**Kick-off: powered adjustable bed base, queen size**

Our dealers need a top-model powered bed base for people who read, watch television or rest their legs in bed. Plan on 4,000 a year.

**Comfort**
- It carries a flexible mattress of 1,520 x 2,030 mm and may not be longer or wider than it.
- The back rises at least 50 degrees, the pillow end at least 35 more, and the thighs at least 35.
- With the knees up, the heel end stands at least 80 mm above its flat height.
- The small of the back gets support on demand, rising at least 70 mm. Back and legs get massage.
- As the back rises, its head end (pillow in line) moves no more than 150 mm away from the bedside table.
- The mattress may not creep off the foot.

**Load**
- 300 kg of sleepers and mattress, evenly spread.
- A 120 kg person sits on the side, beside the thighs, to get in.
- Every setting holds without power.

**Room**
- Deck surface at most 450 mm high. The buyer can lower it to 320 mm or less without tools.
- At the normal height, 130 mm stays clear underneath for cleaning.
- At most 115 kg, for two delivery men.

**Safety**
- Children and pets get underneath. A section coming down may not press harder than its own weight and the sleeper's.
- It can be brought flat in a power cut.
- 110 to 120 V household outlet, UL 962. We have no laboratory for mains approvals.

**Cost and shop**
- Works cost at most $650.
- We are a steel bed-frame and upholstery shop. Our router takes panels up to 800 mm. Our upholsterers work at benches, not around a steel frame.

## Design

**1. What the loads come to**

300 kg is 2,940 N. I design for 3,400 N: 1,000 on the back, 1,200 on the seat, and 600 each on thigh and foot. For the drives I take 400 Nm at the back hinge and 300 Nm at the thigh hinge. Flat is the normal state, so back, seat and legs must then stand on steel, not on actuators.

**2. Keeping the head by the bedside table**

From hinge to head end, back and pillow measure 685 mm, with the surface 62 mm above the hinge. On a fixed hinge at only 50 degrees, the head end moves 685 x (1 - cos 50) + 62 x sin 50 = 292 mm. The limit is 150, so the hinge must travel.

A fifth actuator could move it, but costs money and must keep step with the back. Instead the hinge sits on a carriage, and two 342 mm links from the chassis draw it 295 mm toward the head as the back reaches 60 degrees. The head end then moves about 100 mm.

The carriage runs on four 42 mm acetal wheels in 50 x 25 x 3 channels. A short hip strip rides with it. The price is a gap between hip strip and seat that opens to 298 mm. Whether the mattress bridges it under a sitting sleeper is to be tested; if it sags, a sliding support must be added.

**3. Lifting the heels with the knees**

If the foot end merely slid on the chassis, a 304 mm thigh at 35 degrees would lift the knee 174 mm. The 395 mm foot section would slope 26 degrees, with the heels still down. So the foot frame hangs on the knee hinge and on two links that stand on the chassis. At 40 degrees of thigh it slopes 14 degrees, and its end rises 97 mm. One actuator does both.

**4. Four drives**

- **Legs:** the lever arm shrinks from 155 to 112 mm. 300 Nm / 0.112 m = 2,680 N, from a 6,000 N unit. It only pushes, so the legs come down by weight. A slotted rod end lets it run on 5 mm after they land.
- **Back:** 400 Nm / 0.131 m = 3,050 N at the top. With carriage drag I estimate 3,730 N, of 6,000. Push-only would be safer here too, but above about 45 degrees the sleeper's lean drives the carriage headward and the back further up. This unit must therefore pull, and is rated 4,000 N for that.
- **Pillow:** 30 Nm on at least 75 mm needs 400 N, of 2,000. It rides on the back frame, so its setting is independent.
- **Lumbar:** two small actuators could drift apart and tilt the bar. One 3,000 N unit turns a cross shaft instead. Its two arms pass through slots in the back and lift a padded bar 86 mm.

All four lock themselves when unpowered.

**5. Steel within the weight limit**

Frames are welded S355 hollow section, mostly 30 x 30 and 60 x 30 with 1.5 mm walls. With 1,700 N spread along a side rail between legs 1,880 mm apart, the moment is 1,700 x 1.88 / 8 = 400 Nm, about 100 MPa. With 120 kg of the 300 on one edge at mid-length and the rest spread, it is 553 + 207 = 760 Nm, about 190 MPa, of 355. A 2 mm wall would add 1.2 kg per rail for strength it does not need.

When flat, two capped posts under the back stand on chassis stubs, and the foot frame lands on two capped rests. Only the light pillow section stays on its actuator. Bearers run under the edges of seat and thigh. A 120 kg person in the middle of the longest 365 mm span gives 107 Nm, about 73 MPa.

Lugs are 4 mm plate, except four of 8 mm at the thigh and knee hinges, which also take the foot links' thrust. At 5 mm the thigh-hinge lugs would reach an estimated 327 MPa, of 355, with 1,000 N on a foot corner during lifting. That is 355 / 327 = 1.09, short of the usual 1.5 against yield. At 8 mm they reach at most 327 x 5 / 8 = 204 MPa, which gives 1.74.

All 18 hinge and link pivots share one M8 step bolt with a 12 mm shoulder and one glass-filled nylon bush, which saves tooling and stock. The bolt's thread is 19 mm long, so that its lock nut also holds fully behind an 8 mm lug.

**6. A deck upholstered at the bench**

Each section is 12 mm plywood under 32 mm foam. Pillow, back and hip are covered as one half, and seat, thigh and foot as the other. Both halves are laid on finished frames and bolted from below, so no upholsterer works around steel.

The back board is 1,416 mm wide and needs slots, but the router takes 800. It is made in two halves, with a steel spine under the seam. The folds lean 21 degrees on each side at pillow and thigh, and 31 at the hip, so neighbouring pads clear each other at full travel.

A 10 mm chromed hoop at the foot holds the mattress. It rises 173 mm above the deck.

**7. Surround and legs**

The padded surround is 2,030 x 1,520 mm. Its top lies 13 mm below the deck, so the mattress can overlap it. Legs are 200 mm high, in screwed segments of 125 and 75 mm. Removing the lower ones drops the bed by 125 mm without tools.

**8. Mains stays in one bought box**

An enclosed, fused class II supply feeds 24 V to the control board, drives and massage motors, which keeps mains approval work out of our shop. Two 9 V cells in it lower the bed in a power cut. The control board sits in a flame-retardant ABS box under the seat.

**Making, at 4,000 a year**

- Tubes: sawn square, drilled in jigs, MIG welded and powder coated. Closed tubes need vents, and leg threads are masked.
- Lugs, levers and plates: blanked and pierced in compound dies, with rounded corners.
- Links: tube with its ends pressed flat and pierced.
- Step bolts: cold headed and zinc plated.
- Hoop: bent wire, polished and chromed.
- Boards: sawn and drilled; only the back halves are routed.
- Control board: 1.6 mm FR4, etched, placed and soldered.
- Foam: cut from slab, crowned profile and slit tube. Cloth: cut flat, sewn and stapled.
- Legs, bezels, wheels, bushes, hoop mounts and control box: injection moulded, with draft.
- Bought: actuators, massage motors, supply, hand control, fasteners, plugs and caps.

**Assembly**

1. Weld and coat the chassis, carriage, frames and lumbar shaft.
2. Upholster both deck halves at the bench and fit the bezels.
3. Press in the bushes, then bolt carriage, frames, lumbar shaft and links together.
4. Bolt on the deck halves from below.
5. Fit lumbar bar, hoop and massage motors.
6. Fit supply, actuators and control box, and plug in the leads.
7. Bolt on the surround and screw in the legs.
8. Run every drive through its travel under load.
9. Take the surround off again and pack it apart for the carry.

**Check against the brief**

| Target | Verdict |
|---|---|
| Mattress footprint | Met: 2,030 x 1,520 mm. A mattress set against the hoop overhangs the head by 22 mm |
| Back 50, pillow 35, thigh 35 degrees | Met: 60, 40, 40 |
| Heel end up 80 mm | Met: 97 at full lift |
| Lumbar 70 mm | Met: 86. Parked, the bar stands 8 mm above the deck |
| Massage | Met: one motor under the back, one under the foot |
| Head end moves 150 mm at most | Met: about 100 at 60 degrees |
| Mattress held at the foot | Hoop fitted; to be tested |
| 300 kg spread | To be tested; designed for 3,400 N |
| 120 kg on the side | To be tested; bearer at 73 MPa |
| Holds without power | To be tested; self-locking drives |
| Deck 450 mm, lowered 320 | Met: 401 and 276; 8 more over the lumbar bar |
| 130 mm clear underneath | Steel met: 148, under the carriage. On short legs only 23. **Leads missed:** with the back flat, their slack loops to the carriage hang to an estimated 60 mm. They must run in a cable chain under the seat instead; its room has to be worked out. The mains cord drops to the floor under mid-bed and must be clipped along the chassis to the head end |
| 115 kg | **Missed:** about 120 estimated. The edge bearers, spine and hip tubes cost the difference. The surround must come off for the carry: its plywood alone weighs 7.1 x 0.18 x 0.012 m x 600 kg/m³ = 9 kg, which leaves about 111, to be weighed once strips, guards, cable chain and doubled tube wall are in |
| No added force coming down | Legs met. **Back missed:** 4,000 N x 176 / 685 = 1,030 N at its head edge. **Pillow missed:** its drive can also pull, with a force still to be measured. Both need pressure-sensing strips under their frames, and under the drives that hang lower, to stop and reverse the drive; the trip force must be tested against the section's weight. The back's posts land before any strip is touched, so their stubs need guards that keep hands out. **Lumbar missed:** its drive pushes the bar down, with 3,000 N x 84 / 183 = 1,380 N as it parks. A drive that only pulls, or a strip along the bar's channel, has to be worked out before release |
| Flat in a power cut | To be tested. Above 45 degrees the sleeper must sit forward |
| 110 to 120 V outlet, UL 962 | Outlet met: the supply takes 100 to 240 V. UL 962 to be tested |
| $650 | Not costed: quotes and shop times, strips and chain included, must be added up before release. Served by links in place of a fifth drive, shared tube and plate sizes, and one pivot set |

Other weak spots:

- The gap behind the seat closes as the back comes down, to 27 mm between the boards, and the deck edges pass 6 to 8 mm inside the surround. Both can pinch. The seat's head edge needs such a strip too, inside its cover, and so do the undersides of the back's and pillow's edges. Thigh and foot come down by weight alone, as the brief allows, and the thigh's edges would crush a strip on their bearers.
- The control board runs the back only while its key is held, and stops it on overcurrent. That firmware is still to be written.
- The tube wall behind a link lug reaches about 327 MPa, of 355, under 1,490 N. At 1.09 it falls short of the usual 1.5 against yield and must be doubled there. A plate between tube and lug moves the link's pin or shortens the lug, which has to be worked out. Test this wall and the thigh-hinge lugs first.

Fixings and leads for the strips, their inputs on the control board, and the shape of the stub guards have to be worked out too. The model that follows has no cable chain, strips, guards or doubled tube wall yet. The bed can't be released without all of them and the firmware.

design.py (build123d, millimetres) builds the pieces and their assembly, and ends with product, the parts list, where each made piece names the folder of its shop programs. Its other words: bodies: what moves as one, the first standing still; joins: how the copies of a body hold; joints: a tree, each at 0 in the pose drawn; loops: pins that close a linkage; couples: gears, screws, belts and cables; cables: drawn only; order: each copy with the way it comes from, and how far; show: about six seconds of the product at work; beside: lies by the product; slings: cloth or cord fast to two bodies; carries: the load of its use; yearly: how many are made in a year; spec: the ratings, loads, sizes and flows of such a product. Part 1 of 3:

FILE: design.py
"""Powered adjustable bed base, queen size: sliding back, pillow tilt, lumbar bar and knee lift. The head is at -x."""
from contextlib import contextmanager
from math import acos, atan2, cos, degrees, dist, hypot, pi, radians, sin, sqrt, tan

from build123d import *


# ---- Surround and legs
BED_L, BED_W, RAIL_H, RAIL_T, RAIL_CROWN, RAIL_WRAP = 2030, 1520, 186, 32, 6, 22
CLOTH, SEAM, BOARD_T = 1, 10, 12
LEG_H, LEG_JOINT, LEG_FOOT, LEG_TOP, LEG_X, LEG_Y = 200, 125, 58, 108, 940, 648
LEG_WALL, STUD_D, STUD_OUT, STUD_IN, COUPLER_D = 3.5, 10, 18, 27, 16
LEG_CLEAR, NUT_COLLAR = 2, 12.5  # over a leg as it is screwed in; the hole for a DIN 929 M10 weld nut
GATE_LAND = 2  # each segment is straight this far under its rim, for the mould's gate
LEG_WAIST = LEG_FOOT + (LEG_TOP - LEG_FOOT) * LEG_JOINT / LEG_H
IN_X, IN_Y = BED_L / 2 - RAIL_T, BED_W / 2 - RAIL_T

# ---- Steel: sections and plates
TUBE, WIDE, DRIVE_TUBE, SHAFT, END_WALL, THIN_WALL, WALL = 30, 60, 50, 30, 1.2, 1.5, 2
PLATE, LUG_W, LUG_ROOT, LUG_L, LEG_LUG_L, CRANK_L, COAT = 4, 28, WIDE - 2, 45, 20, 68, 0.07
LEG_LUG_ROOT, THIGH_LUG_T = 48, 8
HINGE_GAP = 20  # a frame's tube ends this far short of its hinge
SHOULDER_D, SHOULDER_L, BUSH_D, FLANGE, PIN_D, EYE_W = 12, 10, 15.2, 3, 10, 20
END_PLAY = 1.25  # at each end of a bush, for the scatter of the welded frames
BOLT_HOLE, BUSH_HOLE, PIN_HOLE, SCREW_HOLE, VENT, T_NUT_D, PILOT, TAPPING_HOLE = 8.5, 15, 10.5, 7, 5, 7.5, 3, 5
FLOAT_HOLE, HEAD_HOLE = 9, 17  # an M6 flange screw floats in these to find its T-nut
STAGGER, THIGH_STAGGER = PLATE + FLANGE, THIGH_LUG_T + FLANGE  # from one frame's tube to the next across a hinge
FORK = EYE_W + 1 + PLATE  # between the middles of an actuator's two lugs

# ---- Chassis and carriage
CHASSIS_Z = LEG_H + PLATE + WIDE / 2
CROSS_X, SEAT_Y, EDGE_Y = (-95, 235), (-433, 0, 433), IN_Y - 1.5 * TUBE
SIDE_SCREWS, END_SCREWS, CORNER_SCREWS, CORNER_Z = (-800, -300, 300, 800), (-350, 0, 350), (30, 55), 305
TRACK_H, TRACK_W, TRACK_T, WHEEL_D, WHEEL_X = 50, 25, 3, 42, (-290, 120)
AXLE_L, HUB_L, WHEEL_EDGE, WHEEL_RIM, WHEEL_WEB, WHEEL_HUB, TRACK_PLAY = 17, 16.5, 1.5, 3.2, 3, 18, 2
CHASSIS_TOP = CHASSIS_Z + WIDE / 2
TRACK_Z = CHASSIS_TOP - TRACK_H / 2
STUB_L, HIP_TUBE_X, HIP_TUBE_Y = 44, (50, 130), 680

# ---- Deck. A section's sizes count from its hinge: x toward the foot, z up.
AXIS_Z = CHASSIS_TOP + WIDE + TUBE / 2
THIGH_X, DECK_W, DECK_TOP, BORDER = 276, 1440, 62, 85
PILLOW_L, BACK_L, HIP_L, SEAT_L, THIGH_L, FOOT_L = 182, 503, 166, 398, 304, 395
BACK_UP, PILLOW_UP, THIGH_UP, LUMBAR_UP = 60, 38, 32, 30
BACK_MAX, PILLOW_MAX, THIGH_MAX, LUMBAR_MAX = 60, 40, 40, 33
EDGE_R, UNDER_R, FOLD_R, FOLD_GAP, BOARD_INSET, KNEE_LAP = 19, 7, 2, 1.5, 11, 60
BOARD_Z, CENTRE_Y = TUBE / 2 + CLOTH, DECK_W / 2 - BORDER
PAD_Z, PAD_TOP, COVER_TOP = BOARD_Z + BOARD_T, DECK_TOP - 2 * CLOTH, DECK_TOP - CLOTH  # the borders lap over the centre cloth
PILLOW_LEAN, BACK_LEAN, THIGH_LEAN = (most / 2 + 1 for most in (PILLOW_MAX, BACK_MAX, THIGH_MAX))
# From, to, and each end's lean, or None at a free, rounded edge.
SECTIONS = {"Pillow": (-PILLOW_L, 0, None, PILLOW_LEAN), "Back": (-BACK_L, 0, PILLOW_LEAN, BACK_LEAN),
            "Hip": (0, HIP_L, BACK_LEAN, 0), "Seat": (-SEAT_L, 0, None, THIGH_LEAN),
            "Thigh": (0, THIGH_L, THIGH_LEAN, 0), "Foot": (0, FOOT_L, 0, None)}
FOLDS = {"Pillow": (PILLOW_LEAN, PILLOW_UP), "Hip": (BACK_LEAN, BACK_UP), "Thigh": (THIGH_LEAN, THIGH_UP)}
END_BORDERS = ("Pillow", "Foot")

# ---- Frames and links
BACK_Y, BACK_LINK_Y, BACK_MID_X, BACK_LOW_X, PILLOW_CROSS_X, THIGH_CROSS_X, FOOT_CROSS_X = 515, 420, -278, -65, -50, 245, 276
BACK_TOP_X = -BACK_L + LUG_L + WIDE / 2
PILLOW_Y, THIGH_Y, FOOT_Y = BACK_Y + STAGGER, SEAT_Y[-1] + THIGH_STAGGER, SEAT_Y[-1] + 2 * THIGH_STAGGER
CARRIAGE_Y = BACK_Y - TUBE / 2 - STAGGER - PLATE  # inside of its side plates
HANG = -TUBE / 2 - LUG_L  # a pin under a cross tube
BACK_LINK_BASE, BACK_LINK_TOP = (-IN_X + TUBE + LUG_L, CHASSIS_Z), (BACK_MID_X, HANG)
FOOT_LINK_BASE, FOOT_LINK_TOP = (675, 280), (FOOT_CROSS_X, LUG_W / 2 - LUG_L)
LINK_D, LINK_END, LINK_FLAT = 22, 17, 40
FOOT_CROSS_Y = IN_Y - TUBE - STUB_L - 2 * STAGGER - PLATE
POST_D, POST_L, POST_X, POST_Y, POST_CAP = 25, 68, -416, 680, 3
REST_X, PLUG_HEAD, FOOT_REST_Y = 600, 4, 600

# ---- Lumbar bar and retainer
SLOT_X, SLOT_Y, SLOT_L, SLOT_W, SLOT_R, BEZEL_L, BEZEL_W, BEZEL_T = -185, 540, 162, 26, 7, 210, 70, 2.5
BEZEL_FLARE, BEZEL_BOSS, BEZEL_BOSS_L, OPENING_L, OPENING_W = 4, 93, 11, 200, 44
BAR_D, BAR_AT, CHANNEL_X, CHANNEL_W, STRIP_END = 36, (-115, 167), -238, 62, -178
BAR_L = 2 * SLOT_Y + SLOT_W - 6  # it ends inside the slots, and parks in a saddle of each bezel
LUMBAR_PIVOT, SHAFT_AT, CORE_D, TAB_W, TAB_T, TAB_HOLES = (-60, -35), (-32, 0), 28, 18, 6, (-36, -54)
HOOP_D, HOOP_Y, HOOP_X, HOOP_TOP, HOOP_R, HOOP_BEND, HOOP_END = 10, 380, (257, 418), 230, 80, 15, 49
MOUNT_L, MOUNT_W, MOUNT_BOSS, MOUNT_BOSS_D = 60, 40, 14.5, 17
MOUNT_Y = HOOP_Y - HOOP_BEND - MOUNT_W / 2 - 0.5
PAD_DEPTH = COVER_TOP - PAD_Z

# ---- Drives and electrics
BACK_DRIVE, LEG_DRIVE, LEG_DRIVE_TIP, PILLOW_DRIVE_TIP = (-80, -160), (CROSS_X[1] + 10, LEG_H + PLATE - LEG_LUG_L), (320, -150), (5, -100)
# The leg lift only pushes, so thigh and foot come down by their weight. Once they rest, its rod runs on this far, in a slot twice as long.
# The back lift pulls as well: it holds the carriage against the sleeper's lean, and draws it home under the mattress
OVERRUN = {"Back": 0, "Leg": 5, "Pillow": 0, "Lumbar": 0}
PILLOW_DRIVE_Y, LUMBAR_DRIVE_Y, LEG_DRIVE_Y = 250, -350, -150
MOTOR_AT, MOTOR_SCREW = {"Back": (-170, 110), "Foot": (340, 0)}, 36
BOX_AT, SUPPLY_AT, SUPPLY_SCREW = (-200, 216), (-200, -216), 92
PLUG_AT, HAND_CONTROL_AT = (-800, 600), (-500, 620)  # both lie on the floor
PCB_L, PCB_W, PCB_T, PCB_Z, PCB_HOLE = 190, 90, 1.6, 9.5, 3.2
PCB_SCREWS = [(x, y) for x in (-90, -22.5, 90) for y in (-38, 40)]
SOCKET_X = [-72, -40, -5, 30, 65, 12.5, 47.5]  # supply, four actuators, two massage motors
INLET_PEG, PEG_HOLE = (SOCKET_X[0], -38.8), 3  # Molex Mini-Fit Jr header
BOX_L, BOX_W, BOX_H, BOX_R, BOX_WALL, BOX_TAPER, BOX_SCREW = 202, 132, 33, 6, 2.5, 3, 110
NOTCH_W, NOTCH_H, LEAD_D, LEAD_Z = 12, 20, 5, PCB_Z + PCB_T + 4

BLEND = 0.8  # in the inside corners of mouldings

SIDES = (-1, 1)
BASE = (Align.CENTER, Align.CENTER, Align.MIN)
TOP = (Align.CENTER, Align.CENTER, Align.MAX)


def both(xs, y):
    return [(x, side * y) for side in SIDES for x in xs]


# Where each section is screwed to its frame, and where other things are screwed to its board
FIXINGS = {"Pillow": both((-90, -140), PILLOW_Y), "Back": both((-170, -350), BACK_Y) + both((BACK_LOW_X, BACK_MID_X, BACK_TOP_X), 200),
           "Hip": both(HIP_TUBE_X, 600), "Seat": both((-320, -100), SEAT_Y[-1]), "Thigh": both((70, 190), THIGH_Y), "Foot": both((70, 200), FOOT_Y)}
BEZEL_SCREWS = both((SLOT_X - BEZEL_BOSS, SLOT_X + BEZEL_BOSS), SLOT_Y)
MOUNT_SCREWS = both((HOOP_X[0] - MOUNT_BOSS, HOOP_X[0] + MOUNT_BOSS), MOUNT_Y)
MOTOR_BOLTS = {name: [(x, y + side * MOTOR_SCREW) for side in SIDES] for name, (x, y) in MOTOR_AT.items()}
T_NUTS = {name: places + MOTOR_BOLTS.get(name, []) for name, places in FIXINGS.items()}
PILOTS = {"Seat": [(x + side * reach, y) for (x, y), reach in ((BOX_AT, BOX_SCREW), (SUPPLY_AT, SUPPLY_SCREW)) for side in SIDES]}


def at(point, y=0):
    return Pos(point[0], y, point[1])


def xz(place):
    return place.position.X, place.position.Z


def heading(a, b):
    return degrees(atan2(b[1] - a[1], b[0] - a[0]))


BACK_FLAT_X = THIGH_X - SEAT_L - 3 - HIP_L
BACK_LINK_L = dist(BACK_LINK_BASE, (BACK_FLAT_X + BACK_LINK_TOP[0], AXIS_Z + BACK_LINK_TOP[1]))
FOOT_LINK_L = dist(FOOT_LINK_BASE, (THIGH_X + THIGH_L + FOOT_LINK_TOP[0], AXIS_Z + FOOT_LINK_TOP[1]))


def pose(back=BACK_UP, pillow=PILLOW_UP, thigh=THIGH_UP, lumbar=LUMBAR_UP):
    """The place of each frame. The back links draw the carriage to the head as the back rises."""
    x, z = xz(Rot(0, back, 0) * at(BACK_LINK_TOP))
    run = sqrt(BACK_LINK_L ** 2 - (AXIS_Z + z - BACK_LINK_BASE[1]) ** 2)
    p = {"frame": Location(), "carriage": Pos(BACK_LINK_BASE[0] + run - x, 0, AXIS_Z)}
    p["back"] = p["carriage"] * Rot(0, back, 0)
    p["pillow"] = p["back"] * Pos(-BACK_L, 0, 0) * Rot(0, pillow, 0)
    p["lumbar"] = p["back"] * at(LUMBAR_PIVOT) * Rot(0, lumbar - LUMBAR_UP, 0)
    p["thigh"] = Pos(THIGH_X, 0, AXIS_Z) * Rot(0, -thigh, 0)
    knee = xz(p["thigh"] * Pos(THIGH_L, 0, 0))
    span, arm = dist(knee, FOOT_LINK_BASE), hypot(*FOOT_LINK_TOP)
    corner = degrees(acos((span ** 2 + arm ** 2 - FOOT_LINK_L ** 2) / (2 * span * arm)))
    p["foot"] = at(knee) * Rot(0, heading((0, 0), FOOT_LINK_TOP) - heading(knee, FOOT_LINK_BASE) - corner, 0)
    return p


POSE, FLAT, FULL = pose(), pose(0, 0, 0, 0), pose(BACK_MAX, PILLOW_MAX, THIGH_MAX, LUMBAR_MAX)
FOOT_DOWN = POSE["foot"].orientation.Y
KNEE = THIGH_UP + FOOT_DOWN
# Each actuator: the frame and place of its rear pin, the same for its rod's pin, and its y
DRIVES = {"Back": ("carriage", BACK_DRIVE, "back", (BACK_TOP_X, HANG), 0),
          "Leg": ("frame", LEG_DRIVE, "thigh", LEG_DRIVE_TIP, LEG_DRIVE_Y),
          "Pillow": ("back", (BACK_MID_X, HANG), "pillow", PILLOW_DRIVE_TIP, PILLOW_DRIVE_Y),
          "Lumbar": ("back", (BACK_TOP_X, HANG), "lumbar", (SHAFT_AT[0], SHAFT_AT[1] - SHAFT / 2 - CRANK_L), LUMBAR_DRIVE_Y)}


def pins(drive, p=POSE):
    rear, a, front, b, y = DRIVES[drive]
    return xz(p[rear] * at(a)), xz(p[front] * at(b))


def lengths(drive):
    """The least and the most distance between an actuator's pins."""
    return sorted(dist(*pins(drive, p)) for p in (FLAT, FULL))


# ---- Features that several pieces share
def rounded(corners):
    """A closed outline from (x, y, radius) corners."""
    with BuildSketch(mode=Mode.PRIVATE) as outline:
        with BuildLine():
            Polyline([c[:2] for c in corners], close=True)
        make_face()
        for x, y, radius in corners:
            if radius:
                fillet(outline.vertices().sort_by_distance((x, y, 0))[0], radius)
    return outline.sketch


def inside_corners(builder):
    """The edges at which two faces meet in a hollow."""
    normals = {}
    for face in builder.faces():
        for edge in face.edges():
            normals.setdefault(edge, []).append(face.normal_at(edge @ 0.5))
    return [edge for edge, n in normals.items() if n[0].dot(n[-1]) < 0.9 and builder.part.is_inside(edge @ 0.5 + 0.1 * (n[0] - n[-1]))]


def box_tube(length, width, height, wall, upright=(), across=(), vents=()):
    """Hollow section along x. A screw bears on the top wall (upright) or the far wall (across); its head goes in through the other."""
    with BuildPart() as part:
        with BuildSketch(Plane.YZ):
            RectangleRounded(width, height, 2 * wall)
            RectangleRounded(width - 2 * wall, height - 2 * wall, wall, mode=Mode.SUBTRACT)
        extrude(amount=length / 2, both=True)
        for place in [Pos(x, 0, -height / 2) * Rot(180, 0, 0) for x in upright] + [Pos(x, -width / 2, 0) * Rot(90, 0, 0) for x in across]:
            with Locations(place):
                CounterBoreHole(FLOAT_HOLE / 2, HEAD_HOLE / 2, 2 * wall)
        for x in vents:
            with Locations((x, 0)):
                Hole(SCREW_HOLE / 2)
    return part.part


def closed_tube(length, width, height, wall):
    """Welded shut at both ends, so it has a vent near one of them."""
    return box_tube(length, width, height, wall, vents=[length / 2 - 2 * TUBE])


def round_tube(length, d, wall):
    with BuildPart() as part:
        Cylinder(d / 2, length)
        Hole(d / 2 - wall)
    return part.part


def plate(corners, holes, thickness=PLATE):
    """Flat steel about z = 0, with (x, y, diameter) holes."""
    with BuildPart() as part:
        with BuildSketch():
            add(rounded(corners))
            for x, y, d in holes:
                with Locations((x, y)):
                    Circle(d / 2, mode=Mode.SUBTRACT)
        extrude(amount=thickness / 2, both=True)
    return part.part


def strap(length, hole, root=LUG_W, thickness=PLATE):
    """A lug with its hole at the origin and its welded end at x = length."""
    half = LUG_W / 2
    return plate([(-half, -half, half - 1), (length, -root / 2, 2.5), (length, root / 2, 2.5), (-half, half, half - 1)], [(0, 0, hole)], thickness)


def lever(tube_x, tube_w, tip):
    """Reaches from the underside of a cross tube to an actuator's pin."""
    (x, z), half = tip, tube_w / 2 - 1
    return plate([(tube_x - half, -TUBE / 2, 2.5), (x - 10, z - 15, 12), (x + 26, z - 15, 12), (tube_x + half, -TUBE / 2, 2.5)], [(x, z, PIN_HOLE)])


def link(length):
    """Round tube with both ends pressed flat, its holes at x = 0 and x = length."""
    flat_w, neck = pi * (LINK_D - PLATE / 2) / 2 + PLATE / 2, LINK_FLAT - LINK_END
    with BuildPart() as part:
        with BuildSketch(Plane.YZ.offset(-LINK_END)):
            SlotOverall(flat_w, PLATE)
        extrude(amount=LINK_FLAT)
        with BuildSketch(Plane.YZ.offset(neck)):
            SlotOverall(flat_w, PLATE)
        with BuildSketch(Plane.YZ.offset(neck + 1.2 * LINK_D)):
            SlotOverall(LINK_D + 0.02, LINK_D)
        loft()
        with BuildSketch(Plane.YZ.offset(neck + 1.2 * LINK_D)):
            Circle(LINK_D / 2)
            Circle((LINK_D - PLATE) / 2, mode=Mode.SUBTRACT)
        extrude(amount=length / 2 - neck - 1.2 * LINK_D)
        with BuildSketch(Plane.YZ.offset(neck)):
            SlotOverall(flat_w - PLATE, 0.1)
        with BuildSketch(Plane.YZ.offset(neck + 1.2 * LINK_D)):
            SlotOverall(LINK_D - PLATE + 0.02, LINK_D - PLATE)
        loft(mode=Mode.SUBTRACT)
        Hole(BUSH_HOLE / 2)
        mirror(about=Plane.YZ.offset(length / 2))
        with Locations((length / 2, 0)):
            Hole(VENT / 2)
    return part.part


def cloth(path, width):
    """Cloth that follows a path of (x, z, radius) corners."""
    with BuildPart() as part:
        with BuildSketch(Plane.XZ):
            with BuildLine():
                FilletPolyline([c[:2] for c in path], radius=[c[2] for c in path[1:-1]])
            trace(line_width=CLOTH)
        extrude(amount=width / 2, both=True)
    return part.part


# ---- Chassis
def make_side_rail():
    return box_tube(2 * IN_X, TUBE, WIDE, THIN_WALL, across=SIDE_SCREWS)


def make_end_member():
    return box_tube(2 * (IN_Y - TUBE), TUBE, WIDE, END_WALL, across=END_SCREWS)


def make_seat_member():
    return box_tube(2 * IN_Y - 10, TUBE, WIDE, THIN_WALL)


def make_cross_member():
    return box_tube(2 * (IN_Y - TUBE), TUBE, WIDE, THIN_WALL, vents=(-EDGE_Y, *SEAT_Y, EDGE_Y))  # under the seat posts


def make_leg_plate():
    inner, x, y = -LEG_TOP / 2 - 1, IN_X - LEG_X - 2, IN_Y - LEG_Y - 2
    return plate([(inner, inner, 5), (x, inner, 5), (x, y, 5), (inner, y, 5)], [(0, 0, NUT_COLLAR)])


TRACK_X = (-IN_X + TUBE, CROSS_X[0] + TUBE / 2)
TRACK_Y = CARRIAGE_Y + STAGGER + TRACK_W  # the back of the channel


def make_track():
    """Stock channel for the carriage's wheels; their bolts go in through the two holes. Its root radii of 3 are left out"""
    with BuildPart() as part:
        with BuildSketch(Plane.YZ):
            Rectangle(TRACK_H, TRACK_W, align=(Align.CENTER, Align.MIN))
            with Locations((0, TRACK_T)):
                Rectangle(TRACK_H - 2 * TRACK_T, TRACK_W, align=(Align.CENTER, Align.MIN), mode=Mode.SUBTRACT)
        extrude(amount=TRACK_X[1] - TRACK_X[0])
        with Locations(*[(round(xz(POSE["carriage"])[0] + x - TRACK_X[0]), 0) for x in WHEEL_X]):
            Hole(11)
    return part.part


def make_stub():
    return box_tube(STUB_L, TUBE, TUBE, THIN_WALL)


REST_L = AXIS_Z + TUBE / 2 - PLUG_HEAD - LEG_H - PLATE
# The side tubes of each frame, from x to x
SPANS = {"Seat": (CROSS_X[0] - TUBE / 2 + PLUG_HEAD - THIGH_X, -HINGE_GAP), "Back": (BACK_TOP_X + WIDE / 2, -HINGE_GAP), "Pillow": (-160, -HINGE_GAP),
         "Thigh": (HINGE_GAP, THIGH_L - HINGE_GAP), "Foot": (HINGE_GAP, FOOT_CROSS_X - WIDE / 2)}
BEARER_X = (THIGH_X + SPANS["Seat"][0], REST_X - TUBE / 2)


def side_tube(section):
    start, end = SPANS[section]
    outer = max(y for x, y in FIXINGS[section])
    return box_tube(end - start, TUBE, TUBE, THIN_WALL, upright=[x - (start + end) / 2 for x, y in FIXINGS[section] if y == outer])


def make_rest_post():
    return box_tube(REST_L, TUBE, TUBE, THIN_WALL)


FOOT_REST_TOP = AXIS_Z - TUBE / 2 - POST_CAP


def make_foot_rest():
    """Reaches from the side rail under the foot link; the foot frame's cross tube lands on it. x counts inward from the rail."""
    near, far = (IN_Y - TUBE - FOOT_REST_Y + side * TUBE / 2 for side in SIDES)
    low, high = CHASSIS_TOP - WIDE + 1, CHASSIS_TOP - 1
    return plate([(0, low, 2.5), (far, high - 20, 15), (far, FOOT_REST_TOP, 2.5), (near, FOOT_REST_TOP, 2.5), (near, high, 15), (0, high, 2.5)], [])


def make_edge_bearer():
    """Lies under the edge of the seat and of the lowered thigh, where one sits to get in."""
    return box_tube(BEARER_X[1] - BEARER_X[0], TUBE, TUBE, THIN_WALL)


def make_seat_post():
    return box_tube(WIDE, TUBE, TUBE, THIN_WALL)


def make_seat_tube():
    return side_tube("Seat")

# ---- Lugs and pivots
def make_pivot_lug():
    return strap(LUG_L, BOLT_HOLE)


def make_thigh_lug():
    """Holds the bolt at either end of the thigh, and with it the thrust of the foot link."""
    return strap(LUG_L, BOLT_HOLE, thickness=THIGH_LUG_T)


def make_hinge_eye():
    return strap(LUG_L, BUSH_HOLE)


def make_actuator_lug():
    return strap(LUG_L, PIN_HOLE)


def make_drive_lug():
    """Its wide root takes the back actuator's thrust into the side walls of the tube."""
    return strap(LUG_L, PIN_HOLE, LUG_ROOT)


def make_leg_lug():
    return strap(LEG_LUG_L, PIN_HOLE, LEG_LUG_ROOT)


def make_link_lug():
    return strap(LUG_L, BOLT_HOLE, LUG_ROOT)


def make_crank():
    return strap(CRANK_L, PIN_HOLE)


BOLT_THREAD, WHEEL_THREAD, BOLT_HEAD_D, BOLT_HEAD_H, BOLT_KEY, BOLT_SOCKET, BOLT_NECK = 19, 16, 20, 5, 6, 4, 1.5

def step_bolt(shoulder, thread=BOLT_THREAD):
    """M8 step bolt: its shoulder is drawn tight on the lug, and a bush or wheel turns on it."""
    with BuildPart() as part:
        Cylinder(3.6, BOLT_NECK, align=TOP)
        with Locations((0, 0, -BOLT_NECK)):
            Cylinder(4, thread - BOLT_NECK, align=TOP)
        Cylinder(SHOULDER_D / 2, shoulder, align=BASE)
        with Locations((0, 0, shoulder)):
            Cylinder(BOLT_HEAD_D / 2, BOLT_HEAD_H, align=BASE)
        chamfer(part.edges().sort_by(Axis.Z)[-1], 1)
        chamfer(part.edges().sort_by(Axis.Z)[0], 0.6)
        with BuildSketch(Plane.XY.offset(shoulder + BOLT_HEAD_H)):
            RegularPolygon(BOLT_KEY / 2, 6, major_radius=False)  # ISO 2936 key
        extrude(amount=-BOLT_SOCKET, mode=Mode.SUBTRACT)
    return part.part


def make_pivot_bolt():
    return step_bolt(SHOULDER_L)


def make_wheel_bolt():
    """Its thread is shorter, so that the back links pass its end on their way in."""
    return step_bolt(AXLE_L, WHEEL_THREAD)


BUSH_BORE, BUSH_L = SHOULDER_D + 0.5, SHOULDER_L - 2 * END_PLAY


def make_bush():
    """Pressed into its coated eye, which closes the bore by 0.3."""
    with BuildPart() as part:
        Cylinder(11, FLANGE - END_PLAY, align=BASE)
        Cylinder(BUSH_D / 2, BUSH_L, align=BASE)
        Hole(BUSH_BORE / 2)
        chamfer(part.edges().group_by(Axis.Z)[-1], 0.4)
    return part.part


WHEEL_Z = TRACK_Z - TRACK_H / 2 + TRACK_T + COAT + WHEEL_D / 2 - AXIS_Z
WHEEL_TIP, WHEEL_MID = TRACK_Y - TRACK_T - TRACK_PLAY - CARRIAGE_Y - PLATE, HUB_L / 2


def make_wheel():
    """Hub, web and tread lie over one another; beyond them the rim tapers clear of the channel's root and guides on its back. z = 0 is the carriage plate."""
    bore, hub, tread, draft = SHOULDER_D / 2 + 0.12, WHEEL_HUB / 2, WHEEL_D / 2, 0.15
    rim, low, high = tread - WHEEL_RIM, WHEEL_MID - WHEEL_WEB / 2, WHEEL_MID + WHEEL_WEB / 2
    with BuildPart() as part:
        with BuildSketch(Plane.XZ):
            add(rounded([(bore + draft / 2, 0, 0), (hub, 0, 0), (hub + draft, low, BLEND), (rim - draft, low, BLEND), (rim, WHEEL_EDGE, 0), (tread, WHEEL_EDGE, 0),
                         (tread - draft, HUB_L, 0), (rim + 1.5, WHEEL_TIP, 0), (rim, WHEEL_TIP, 0), (rim - draft, high, BLEND), (hub + draft, high, BLEND),
                         (hub, HUB_L, 0), (bore + draft / 2, HUB_L, 0), (bore, WHEEL_MID, 0)]))
        revolve()
    return part.part


# ---- Carriage and frames
DRIVE_TUBE_X = BACK_DRIVE[0] + LUG_L + DRIVE_TUBE / 2


def make_carriage_plate():
    half, nose, tail = LUG_W / 2, WHEEL_X[0] - 22, WHEEL_X[1] + 22
    keel = BACK_DRIVE[1] - DRIVE_TUBE / 2 - 6
    corners = [(nose, WHEEL_Z - 20, 15), (DRIVE_TUBE_X - 40, keel, 20), (DRIVE_TUBE_X + 40, keel, 20), (tail, WHEEL_Z - 20, 15),
               (HIP_TUBE_X[1] + 25, -TUBE / 2, 5), (2 * half, -TUBE / 2, 10), (half - 1, half, half - 1), (-half, half, half - 1),
               (-half, WHEEL_Z + 22, 15), (nose, WHEEL_Z + 22, 15)]
    bolts = [(0, 0, BOLT_HOLE)] + [(x, WHEEL_Z, BOLT_HOLE) for x in WHEEL_X]
    vent, lightening = [(DRIVE_TUBE_X, BACK_DRIVE[1], 8)], [(50, -85, 80), (-75, -128, 60), (-150, -120, 40)]
    return plate(corners, bolts + vent + lightening)


def make_hip_tube():
    return box_tube(2 * HIP_TUBE_Y, TUBE, TUBE, THIN_WALL, upright={y for x, y in FIXINGS["Hip"]})


def make_drive_tube():
    return box_tube(2 * CARRIAGE_Y, DRIVE_TUBE, DRIVE_TUBE, WALL)


def make_back_side_tube():
    return side_tube("Back")


def make_back_middle_tube():
    return box_tube(2 * BACK_Y - TUBE, TUBE, TUBE, THIN_WALL, upright=[y for x, y in FIXINGS["Back"] if x == BACK_MID_X])


def make_back_spine():
    """Carries the seam of the two back boards from one cross tube to the next."""
    return closed_tube(BACK_LOW_X - BACK_MID_X - TUBE, TUBE, TUBE, THIN_WALL)


def make_back_top_tube():
    return box_tube(2 * POST_Y + TUBE, WIDE, TUBE, WALL, upright=[y for x, y in FIXINGS["Back"] if x == BACK_TOP_X])


def make_back_post():
    return round_tube(POST_L, POST_D, THIN_WALL)


def make_back_link():
    return link(BACK_LINK_L)


def make_pillow_side_tube():
    return side_tube("Pillow")


def make_pillow_cross_tube():
    return closed_tube(2 * PILLOW_Y - TUBE, TUBE, TUBE, THIN_WALL)


def make_pillow_lever():
    return lever(PILLOW_CROSS_X, TUBE, PILLOW_DRIVE_TIP)


def make_thigh_side_tube():
    return side_tube("Thigh")


def make_thigh_cross_tube():
    return closed_tube(2 * THIGH_Y - TUBE, WIDE, TUBE, THIN_WALL)


def make_thigh_lever():
    return lever(THIGH_CROSS_X, WIDE, LEG_DRIVE_TIP)


def make_foot_side_tube():
    return side_tube("Foot")


def make_foot_cross_tube():
    return closed_tube(2 * FOOT_CROSS_Y, WIDE, TUBE, THIN_WALL)


def make_foot_link():
    return link(FOOT_LINK_L)


# ---- Lumbar bar
ARM_Y = BACK_Y + TUBE / 2 + STAGGER  # inside of the arms


def make_lumbar_shaft():
    return closed_tube(2 * ARM_Y, SHAFT, SHAFT, WALL)


def make_lumbar_arm():
    half, (x, z) = LUG_W / 2, BAR_AT
    top = z - BAR_D / 2 - 4
    corners = [(half + 1, 20, half), (-60, 20, 20), (x + half, 34, 10), (x + half, top, 6), (x - half, top, 6), (x - half, 8, 20),
               (-55, -20, 20), (half + 1, -20, half)]
    return plate(corners, [(0, 0, BUSH_HOLE)] + [(x, z + drop, 6.6) for drop in TAB_HOLES])


def make_bar_tab():
    half, seat, end = TAB_W / 2, -CORE_D / 2, TAB_HOLES[1] - 12
    return plate([(-half, seat, 4), (-half, end, 6), (half, end, 6), (half, seat, 4)], [(0, z, 6) for z in TAB_HOLES], TAB_T)  # tapped M6


def make_bar_core():
    return round_tube(BAR_L - 2 * CLOTH, CORE_D, WALL)


PAD_ARC, SLEEVE_ARC = 276, 292


def slit_tube(d, wall, arc, length):
    with BuildPart() as part:
        with BuildSketch():
            with BuildLine():
                CenterArc((0, 0), (d - wall) / 2, 90 - arc / 2, arc)
            trace(line_width=wall)
        extrude(amount=length / 2, both=True)
    return part.part


def make_bar_pad():
    """Foam tube, slit along its underside to pass the tabs."""
    return slit_tube(BAR_D - 2 * CLOTH, (BAR_D - CORE_D) / 2 - CLOTH, PAD_ARC, BAR_L - 2 * CLOTH)


def make_bar_sleeve():
    return slit_tube(BAR_D, CLOTH, SLEEVE_ARC, BAR_L)


def make_bar_end():
    with BuildPart() as part:
        Cylinder(BAR_D / 2 - CLOTH, CLOTH, align=BASE)
    return part.part


STRIP_L = 2 * SLOT_Y - BEZEL_W - 2


def strip_path():
    """From under the cover, down round the channel and out over the cover."""
    head, foot = (CHANNEL_X + side * (CHANNEL_W - CLOTH) / 2 for side in SIDES)
    under, floor, over = PAD_TOP - CLOTH / 2, PAD_Z + CLOTH / 2, COVER_TOP + CLOTH / 2
    return [(head - SEAM, under, 0), (head, under, 1.5), (head, floor, 4), (foot, floor, 4), (foot, over, 1.5), (STRIP_END, over, 0)]


def make_wear_strip():
    """Lines the channel in which the bar parks."""
    return cloth(strip_path(), STRIP_L)


SADDLE_X, SADDLE_W, SADDLE_L = CHANNEL_X - SLOT_X, CHANNEL_W - 7, 20


def bezel(side):
    """Flange on the cloth, a funnel down to the board, a saddle for the parked bar, and two bosses that are screwed from below. z = 0 is the cloth."""
    with BuildPart() as part:
        with BuildSketch():
            RectangleRounded(BEZEL_L, BEZEL_W, 5)
        extrude(amount=BEZEL_T, taper=3)
        fillet(part.edges().group_by(Axis.Z)[-1], 1)
        with BuildSketch(Plane.XY.offset(-PAD_DEPTH)):
            RectangleRounded(SLOT_L + 2 * BEZEL_T, SLOT_W + 2 * BEZEL_T, 3 + BEZEL_T)
        extrude(amount=PAD_DEPTH, taper=-BEZEL_FLARE)
        with Locations(*[(end * BEZEL_BOSS, 0, -BEZEL_BOSS_L) for end in SIDES]):
            Cone(4.2, 4.35, BEZEL_BOSS_L, align=BASE)
            Cone(1.8, 1.65, BEZEL_BOSS_L + 0.6, align=BASE, mode=Mode.SUBTRACT)
        fillet(inside_corners(part), BLEND)
        add(saddle(side, 0))
        with BuildSketch(Plane.XY.offset(-PAD_DEPTH)):
            RectangleRounded(SLOT_L, SLOT_W, 3)
        extrude(amount=PAD_DEPTH + BEZEL_T, taper=-BEZEL_FLARE, mode=Mode.SUBTRACT)
        chamfer(part.faces().sort_by(Axis.Z)[-1].inner_wires()[0].edges(), 1.8)
        with BuildSketch(Plane.XZ):
            with Locations((SADDLE_X, BEZEL_T - PAD_DEPTH)):
                Trapezoid(SADDLE_W - 2 * BEZEL_T, PAD_DEPTH + 1, 90 + BEZEL_FLARE, align=(Align.CENTER, Align.MIN))
        extrude(amount=side * BEZEL_W, mode=Mode.SUBTRACT)
    return part.part


def saddle(side, inset):
    with BuildPart(mode=Mode.PRIVATE) as part:
        with BuildSketch(Plane.XY.offset(inset - PAD_DEPTH)):
            with Locations((SADDLE_X, -side * (SLOT_W + SADDLE_L - 2) / 2)):
                Rectangle(SADDLE_W - 2 * inset, SADDLE_L)
        extrude(amount=PAD_DEPTH, taper=-BEZEL_FLARE)
    return part.part


def make_bezel_near():
    return bezel(-1)


def make_bezel_far():
    return bezel(1)


# ---- Mattress retainer
HOOP_Z = DECK_TOP + CLOTH + HOOP_D / 2
HOOP_FOLD = 180 - heading((HOOP_X[0], HOOP_Z), (HOOP_X[1], HOOP_TOP))  # with no mattress on it, it folds over onto the deck


def hoop_path():
    """The corners of the hoop, and the radius at each."""
    rear, front = HOOP_X
    half = [(rear, HOOP_Y - HOOP_END, HOOP_Z), (rear, HOOP_Y, HOOP_Z), (front, HOOP_Y, HOOP_Z), (front, HOOP_Y, HOOP_TOP)]
    return [(x, -y, z) for x, y, z in half] + half[::-1], [HOOP_BEND, HOOP_BEND, HOOP_R, HOOP_R, HOOP_BEND, HOOP_BEND]


def make_retainer():
    corners, radii = hoop_path()
    with BuildPart() as part:
        with BuildLine() as path:
            FilletPolyline(corners, radius=radii)
        with BuildSketch(Plane.XZ.offset(HOOP_Y - HOOP_END)):
            with Locations((HOOP_X[0], HOOP_Z)):
                Circle(HOOP_D / 2)
        sweep(path=path.line)
        chamfer(part.faces().filter_by(GeomType.PLANE).edges(), 0.5)
    return part.part


MOUNT_WALL, MOUNT_FLOOR, MOUNT_LIP, MOUNT_TAPER = 3, 4, 2, 12


def make_retainer_mount():
    """A saddle over the hoop's end; two hollow posts reach through the pad to the board. z = 0 is the cloth."""
    depth, high = PAD_DEPTH, HOOP_Z + HOOP_D / 2 + 0.2 - COVER_TOP
    with BuildPart() as part:
        with BuildSketch():
            RectangleRounded(MOUNT_L, MOUNT_W, 8)
        extrude(amount=MOUNT_LIP)
        extrude(part.faces().sort_by(Axis.Z)[-1], amount=high + MOUNT_WALL - MOUNT_LIP, taper=MOUNT_TAPER)
        fillet(part.edges().group_by(Axis.Z)[-1], 2)
        with BuildSketch():
            RectangleRounded(MOUNT_L - 2 * MOUNT_WALL, MOUNT_W - 2 * MOUNT_WALL, 8 - MOUNT_WALL)
        extrude(amount=high, taper=MOUNT_TAPER, mode=Mode.SUBTRACT)
        with Locations(*[(side * MOUNT_BOSS, 0, -depth) for side in SIDES]):
            Cone(MOUNT_BOSS_D / 2 - 1, MOUNT_BOSS_D / 2 - 0.3, depth + high, align=BASE)
            Cylinder(TAPPING_HOLE / 2, MOUNT_FLOOR, align=BASE, mode=Mode.SUBTRACT)
        with Locations(*[(side * MOUNT_BOSS, 0, MOUNT_FLOOR - depth) for side in SIDES]):
            Cone(4.8, 5.6, depth + high, align=BASE, mode=Mode.SUBTRACT)
        fillet(inside_corners(part), BLEND)
        with BuildSketch(Plane.XZ):
            Trapezoid(HOOP_D + 1.5, high, 87, align=(Align.CENTER, Align.MIN))
        extrude(amount=-MOUNT_W, mode=Mode.SUBTRACT)
    return part.part


# ---- Upholstered deck
def outline(section, grow):
    """A section's side view, grow outside its borders' inner face: bottom and top corner at the head end, then top and bottom at the foot end."""
    start, end, *leans = SECTIONS[section]
    ends = []
    for x, lean, inward in zip((start, end), leans, (1, -1)):
        radii, gap = ((UNDER_R, EDGE_R), 0) if lean is None else ((FOLD_R, FOLD_R), FOLD_GAP if lean else CLOTH / 2)
        a = radians(lean or 0)
        ends.append([(x + inward * (z * tan(a) + (CLOTH + gap - grow) / cos(a)), z, r + grow) for z, r in zip((BOARD_Z - grow, COVER_TOP + grow), radii)])
    return ends[0] + ends[1][::-1]


def extent(section, z, grow=0):
    """Where that outline lies at height z, at the head end and at the foot end."""
    c = outline(section, grow)
    share = (z - c[0][1]) / (c[1][1] - c[0][1])
    return [low[0] + (high[0] - low[0]) * share for low, high in ((c[0], c[1]), (c[3], c[2]))]


BOARD_Y = DECK_W / 2 - CLOTH - BOARD_INSET


def board_span(section):
    """Where two square ends meet, the boards stay a finger's width apart."""
    insets = [2.5 if lean else BOARD_INSET for lean in SECTIONS[section][2:]]
    return [round(x + inward * inset) for x, inward, inset in zip(extent(section, PAD_Z), (1, -1), insets)]


def board(section):
    """Plywood, with holes for T-nuts and pilot holes for tapping screws."""
    start, end = board_span(section)
    pilots = PILOTS.get(section, []) + (MOUNT_SCREWS if section == "Foot" else [])
    with BuildPart() as part:
        with Locations(((start + end) / 2, 0, BOARD_Z)):
            Box(end - start, 2 * BOARD_Y, BOARD_T, align=BASE)
        for places, d in ((T_NUTS[section], T_NUT_D), (pilots, PILOT)):
            for place in places:
                with Locations(place):
                    Hole(d / 2)
    return part.part


def pad_outline(section):
    """The foam's side view: it leans with the folds, and is bevelled under a free edge."""
    ends = []
    for low, high, lean, inward in zip(extent(section, PAD_Z, -CLOTH), extent(section, PAD_TOP, -CLOTH), SECTIONS[section][2:], (1, -1)):
        back = (6, EDGE_R + 2) if lean is None else (0, 0)
        ends.append([(round(low + inward * back[0], 1), PAD_Z), (round(high + inward * back[1], 1), PAD_TOP)])
    return ends[0] + ends[1][::-1]


PAD_Y, PAD_BEVEL = DECK_W / 2 - CLOTH - 6, 27


def pad(section):
    """Slab foam, its sides cut on a bevel where the border draws it round."""
    with BuildPart() as part:
        with BuildSketch(Plane.XZ):
            Polygon(*pad_outline(section), align=None)
        extrude(amount=PAD_Y, both=True)
        for side in SIDES:
            split(bisect_by=Plane((0, side * PAD_Y, PAD_Z), z_dir=(0, -side * cos(radians(PAD_BEVEL)), -sin(radians(PAD_BEVEL)))))
    return part.part


def cover_path(section):
    """The dark centre cloth ends under an end border or the knee cloth, turns into a fold for its seam, or wraps round to the board."""
    corners, ends = [(x, z, max(r, UNDER_R)) for x, z, r in outline(section, -CLOTH / 2)], []
    for (low, high), edge, lean, inward in zip((corners[:2], corners[:1:-1]), board_span(section), SECTIONS[section][2:], (1, -1)):
        if lean:
            ends.append([(high[0] - inward * SEAM * sin(radians(lean)), high[1] - SEAM * cos(radians(lean)), 0), high])
        elif section in ("Hip", "Seat"):
            ends.append([(edge, low[1], 0), low, high])
        else:
            ends.append([(high[0] + inward * high[2], high[1], 0)])
    return ends[0] + ends[1][::-1]


def end_path(section):
    """The grey border across a free edge, sewn over the other cloths."""
    start, end, lean, _ = SECTIONS[section]
    corners = outline(section, 1.5 * CLOTH)
    edge, inward, (low, high) = (start, 1, corners[:2]) if lean is None else (end, -1, corners[:1:-1])
    hem = [(edge + inward * (BORDER - run), high[1] - drop, radius) for run, drop, radius in ((0, CLOTH, 0), (5, CLOTH, 25), (15, 0, 25))]
    return hem + [high, low, (edge + inward * BOARD_INSET, low[1], 0)]


def cover_holes(section):
    openings = {"Back": [(x, y, OPENING_L, OPENING_W) for x, y in both((SLOT_X,), SLOT_Y)] + [(CHANNEL_X, 0, CHANNEL_W, 2 * SLOT_Y)],
                "Foot": [(x, y, MOUNT_BOSS_D, MOUNT_BOSS_D) for x, y in MOUNT_SCREWS]}
    return openings.get(section, [])


def holed(sheet, holes):
    """Holes: (x, y, length, width), round if both are the same."""
    with BuildPart() as part:
        add(sheet)
        for x, y, long, wide in holes:
            with Locations((x, y)):
                if long == wide:
                    Hole(wide / 2)
                else:
                    Box(long, wide, DECK_TOP, align=BASE, mode=Mode.SUBTRACT)
    return part.part


COVER_Y = CENTRE_Y + SEAM


def cover(section):
    return holed(cloth(cover_path(section), 2 * COVER_Y), cover_holes(section))


def gusset_path(fold):
    """A pleat in the fold, about its hinge, with z halving the angle. Lowered, the deck draws it level across the opening."""
    lean, angle = FOLDS[fold]
    a, off, top = radians(lean - angle / 2), FOLD_GAP, DECK_TOP / cos(radians(lean)) - FOLD_R
    leg = top * sin(radians(lean)) + off
    x, z = top * sin(a) + off * cos(a), top * cos(a) - off * sin(a)
    return [(-x, z, 0), (0, -off / sin(a), (top - leg) * tan(a) + off), (x, z, 0)]


def make_pillow_gusset():
    return cloth(gusset_path("Pillow"), 2 * CORNER_Y)


def make_hip_gusset():
    return cloth(gusset_path("Hip"), 2 * CORNER_Y)


def make_thigh_gusset():
    return cloth(gusset_path("Thigh"), 2 * CORNER_Y)


def lining_holes(section):
    holes = [(x, y, SCREW_HOLE, SCREW_HOLE) for x, y in T_NUTS[section]]
    holes += [(x, y, TAPPING_HOLE, TAPPING_HOLE) for x, y in PILOTS.get(section, []) + (BEZEL_SCREWS if section == "Back" else [])]
    return holes + [(x, y, SLOT_L, SLOT_W) for x, y in both((SLOT_X,), SLOT_Y) if section == "Back"]


def lining(section):
    """Black non-woven dust cover under the board, between the borders."""
    start, end = board_span(section)
    return holed(Pos((start + end) / 2, 0, TUBE / 2) * Box(end - start, 2 * CENTRE_Y, CLOTH, align=BASE), lining_holes(section))


CORNER_Y = DECK_W / 2 - EDGE_R - CLOTH  # where the rounded corners begin


def end_border(section):
    """Its ends are mitred."""
    path = end_path(section)
    outward = 1 if section == "Foot" else -1
    with BuildPart() as part:
        add(cloth(path, 2 * CORNER_Y))
        for side in SIDES:
            split(bisect_by=Plane((path[0][0], side * CENTRE_Y, 0), z_dir=(outward, -side, 0)))
    return part.part

def edge_shape(section, grow, start_y):
    """The padded shape of a section's far edge, from start_y outward."""
    corners, free = outline(section, grow), [lean is None for lean in SECTIONS[section][2:]]
    side_y, middle = DECK_W / 2 - CLOTH + grow, sum(SECTIONS[section][:2]) / 2
    with BuildPart() as part:
        with BuildSketch(Plane.XZ.offset(-start_y)):
            Polygon(*[c[:2] for c in corners], align=None)
        extrude(amount=side_y - start_y, dir=(0, 1, 0))

        def rim(face):
            return [e for e in face.edges() if e.center().Y > start_y + 1]

        def ends(is_free):
            faces = [f for f in part.faces().filter_by(GeomType.PLANE) if abs(f.normal_at().X) > 0.5]
            return [f for f in faces if free[f.center().X > middle] == is_free]

        folds = [e for f in ends(False) for e in f.edges()]
        fillet([e for e in part.edges() if e.center().Y > start_y + 1 and e.center().Z > BOARD_Z + 1 and e not in folds], EDGE_R + grow)
        folds = [e for f in ends(False) for e in f.edges()]
        fillet([e for e in rim(part.faces().sort_by(Axis.Z)[0]) if e not in folds], UNDER_R + grow)
        fillet([e for f in ends(False) for e in rim(f)], FOLD_R + grow)
    return part.part


def border(section, side):
    """Grey cloth drawn over a section's side edge."""
    with BuildPart() as part:
        add(edge_shape(section, CLOTH, CENTRE_Y))
        add(edge_shape(section, 0, CENTRE_Y - 5), mode=Mode.SUBTRACT)
        if side < 0:
            mirror(about=Plane.XZ, mode=Mode.REPLACE)
    return part.part


BOARD_SLOTS = [(SLOT_X, SLOT_Y, SLOT_L, SLOT_W)]

PAD_SLOTS = [(SLOT_X, SLOT_Y, OPENING_L, OPENING_W), (CHANNEL_X, SLOT_Y / 2 - SLOT_R, CHANNEL_W, SLOT_Y + 2 * SLOT_R)]


def back_half(whole, side, slots, screws=()):
    """Half of the back's board or pad, open for the lumbar bar. The router's table takes no more"""
    with BuildPart() as part:
        add(whole)
        split(bisect_by=Plane.XZ, keep=Keep.BOTTOM if side > 0 else Keep.TOP)
        with BuildSketch():
            for x, y, long, wide in slots:
                with Locations((x, side * y)):
                    RectangleRounded(long, wide, SLOT_R)
            for place in screws:
                with Locations(place):
                    Circle(TAPPING_HOLE / 2)
        extrude(amount=DECK_TOP, mode=Mode.SUBTRACT)
    return part.part


def make_pillow_board():
    return board("Pillow")


def make_pillow_pad():
    return pad("Pillow")


def make_pillow_lining():
    return lining("Pillow")


def make_pillow_cover():
    return cover("Pillow")


def make_pillow_end_border():
    return end_border("Pillow")


def make_pillow_border_near():
    return border("Pillow", -1)


def make_pillow_border_far():
    return border("Pillow", 1)


def make_back_board_near():
    return back_half(board("Back"), -1, BOARD_SLOTS, BEZEL_SCREWS)


def make_back_board_far():
    return back_half(board("Back"), 1, BOARD_SLOTS, BEZEL_SCREWS)


def make_back_pad_near():
    return back_half(pad("Back"), -1, PAD_SLOTS)


def make_back_pad_far():
    return back_half(pad("Back"), 1, PAD_SLOTS)


def make_back_lining():
    return lining("Back")


def make_back_cover():
    return cover("Back")


def make_back_border_near():
    return border("Back", -1)


def make_back_border_far():
    return border("Back", 1)


def make_hip_board():
    return board("Hip")


def make_hip_pad():
    return pad("Hip")


def make_hip_lining():
    return lining("Hip")


def make_hip_cover():
    return cover("Hip")


def make_hip_border_near():
    return border("Hip", -1)


def make_hip_border_far():
    return border("Hip", 1)


def make_seat_board():
    return board("Seat")


def make_seat_pad():
    return pad("Seat")


def make_seat_lining():
    return lining("Seat")


def make_seat_cover():
    return cover("Seat")


def make_seat_border_near():
    return border("Seat", -1)


def make_seat_border_far():
    return border("Seat", 1)


def make_thigh_board():
    return board("Thigh")


def make_thigh_pad():
    return pad("Thigh")


def make_thigh_lining():
    return lining("Thigh")


def make_thigh_cover():
    return cover("Thigh")


def make_thigh_border_near():
    return border("Thigh", -1)


def make_thigh_border_far():
    return border("Thigh", 1)


def make_foot_board():
    return board("Foot")


def make_foot_lining():
    return lining("Foot")


def make_foot_cover():
    start, end = (corner[0] for corner in cover_path("Foot"))
    return holed(Pos((start + end) / 2, 0, PAD_TOP) * Box(end - start, 2 * COVER_Y, CLOTH, align=BASE), cover_holes("Foot"))


def make_foot_end_border():
    return end_border("Foot")


def make_foot_border_near():
    return border("Foot", -1)


def make_foot_border_far():
    return border("Foot", 1)


def make_foot_pad():
    with BuildPart() as part:
        add(pad("Foot"))
        with Locations(*MOUNT_SCREWS):
            Hole(MOUNT_BOSS_D / 2)
    return part.part


def knee_path(grow):
    """Over the open knee and onto thigh and foot, about the hinge, with z halving the angle.
    Only its two ends are sewn down: at full lift they lie closer than its length, and it draws the foam's corners round."""
    a, r = radians(KNEE / 2), DECK_TOP + grow
    x, z = r * sin(a) + KNEE_LAP * cos(a), r * cos(a) - KNEE_LAP * sin(a)
    return [(-x, z, 0), (0, r / cos(a), r), (x, z, 0)]


def make_knee_cover():
    return cloth(knee_path(-CLOTH / 2), 2 * CENTRE_Y)


def knee_shape(grow, start_y):
    apex, reach = knee_path(grow)[1], KNEE_LAP + 45
    low = apex[1] - reach * tan(radians(KNEE / 2))
    with BuildPart() as part:
        with BuildSketch(Plane.XZ.offset(-start_y)):
            add(rounded([(-reach, -30, 0), (reach, -30, 0), (reach, low, 0), apex, (-reach, low, 0)]))
        extrude(amount=DECK_W / 2 + grow - start_y, dir=(0, 1, 0))
        fillet(part.faces().sort_by(Axis.Y)[-1].edges().sort_by(Axis.Z)[-3:], EDGE_R + CLOTH + grow)
    return part.part


def make_knee_border():
    with BuildPart() as part:
        add(knee_shape(CLOTH, CENTRE_Y - SEAM))
        add(knee_shape(0, CENTRE_Y - 2 * SEAM), mode=Mode.SUBTRACT)
        with Locations((0, 0, BOARD_Z)):
            Box(2 * knee_path(0)[2][0], 2 * DECK_W, DECK_TOP, align=BASE, mode=Mode.INTERSECT)
    return part.part


# ---- Surround. A rail runs along y; x counts outward from the chassis, z from its middle.
def rail_path(inset):
    """The cover's path round a rail, inset from its outside."""
    top, edge = RAIL_H / 2 - inset, RAIL_T - RAIL_CROWN - inset
    half = [(inset, RAIL_H / 2 - RAIL_WRAP, 0), (inset, top, 3 - inset), (edge, top, 12 - inset)]
    return half + [(RAIL_T + 1 - inset, 0, 400 - inset)] + [(x, -z, r) for x, z, r in half[::-1]]


def mitred(piece, half):
    with BuildPart() as part:
        add(piece)
        for side in SIDES:
            split(bisect_by=Plane((0, side * half, 0), z_dir=(1, -side, 0)))
    return part.part


RAIL_Z = LEG_H + LEG_CLEAR + RAIL_H / 2


def rail_holes(half, screws, big, small):
    """(y, z, diameter) of the holes for the chassis screws and the corner brackets."""
    return [(y, CHASSIS_Z - RAIL_Z, big) for y in screws] + [(side * (half - y), CORNER_Z - RAIL_Z, small) for side in SIDES for y in CORNER_SCREWS]


def rail_sheet(length, height, start, thick, holes):
    with BuildPart() as part:
        with BuildSketch(Plane.YZ.offset(start)):
            Rectangle(length, height)
            for y, z, d in holes:
                with Locations((y, z)):
                    Circle(d / 2, mode=Mode.SUBTRACT)
        extrude(amount=thick)
    return part.part


def rail_board(half, screws):
    return mitred(rail_sheet(2 * (half + RAIL_T), RAIL_H - 6, CLOTH, BOARD_T, rail_holes(half, screws, T_NUT_D, PILOT)), half)


def rail_lining(half, screws):
    return rail_sheet(2 * half, RAIL_H - 2 * RAIL_WRAP, 0, CLOTH, rail_holes(half, screws, SCREW_HOLE, TAPPING_HOLE))


def rail_pad(half):
    with BuildPart() as part:
        with BuildSketch(Plane.XZ):
            add(rounded(rail_path(CLOTH)[1:-1]))
        extrude(amount=half + RAIL_T, both=True)
        split(bisect_by=Plane.YZ.offset(CLOTH + BOARD_T))
    return mitred(part.part, half)


def rail_cover(half):
    """Its ends are shaped to meet in a seam on the mitre."""
    path = rail_path(CLOTH / 2)
    with BuildLine(Plane.XZ.offset(half + 2 * RAIL_T)) as middle:
        FilletPolyline([c[:2] for c in path], radius=[c[2] for c in path[1:-1]])
    faces = Shell.extrude(middle.wire(), (0, 2 * half + 4 * RAIL_T, 0)).faces()
    for side in SIDES:
        faces = [face.split(Plane((0, side * (half - CLOTH / 2), 0), z_dir=(1, -side, 0))) for face in faces]
    with BuildPart() as part:
        thicken(Shell(faces), CLOTH / 2, both=True)
    return part.part


def make_side_board():
    return rail_board(IN_X, SIDE_SCREWS)


def make_side_pad():
    return rail_pad(IN_X)


def make_side_cover():
    return rail_cover(IN_X)


def make_side_lining():
    return rail_lining(IN_X, SIDE_SCREWS)


def make_end_board():
    return rail_board(IN_Y, END_SCREWS)


def make_end_pad():
    return rail_pad(IN_Y)


def make_end_cover():
    return rail_cover(IN_Y)


def make_end_lining():
    return rail_lining(IN_Y, END_SCREWS)


BRACKET_L, BRACKET_H, BRACKET_T, BRACKET_R = 70, 30, 2, 5
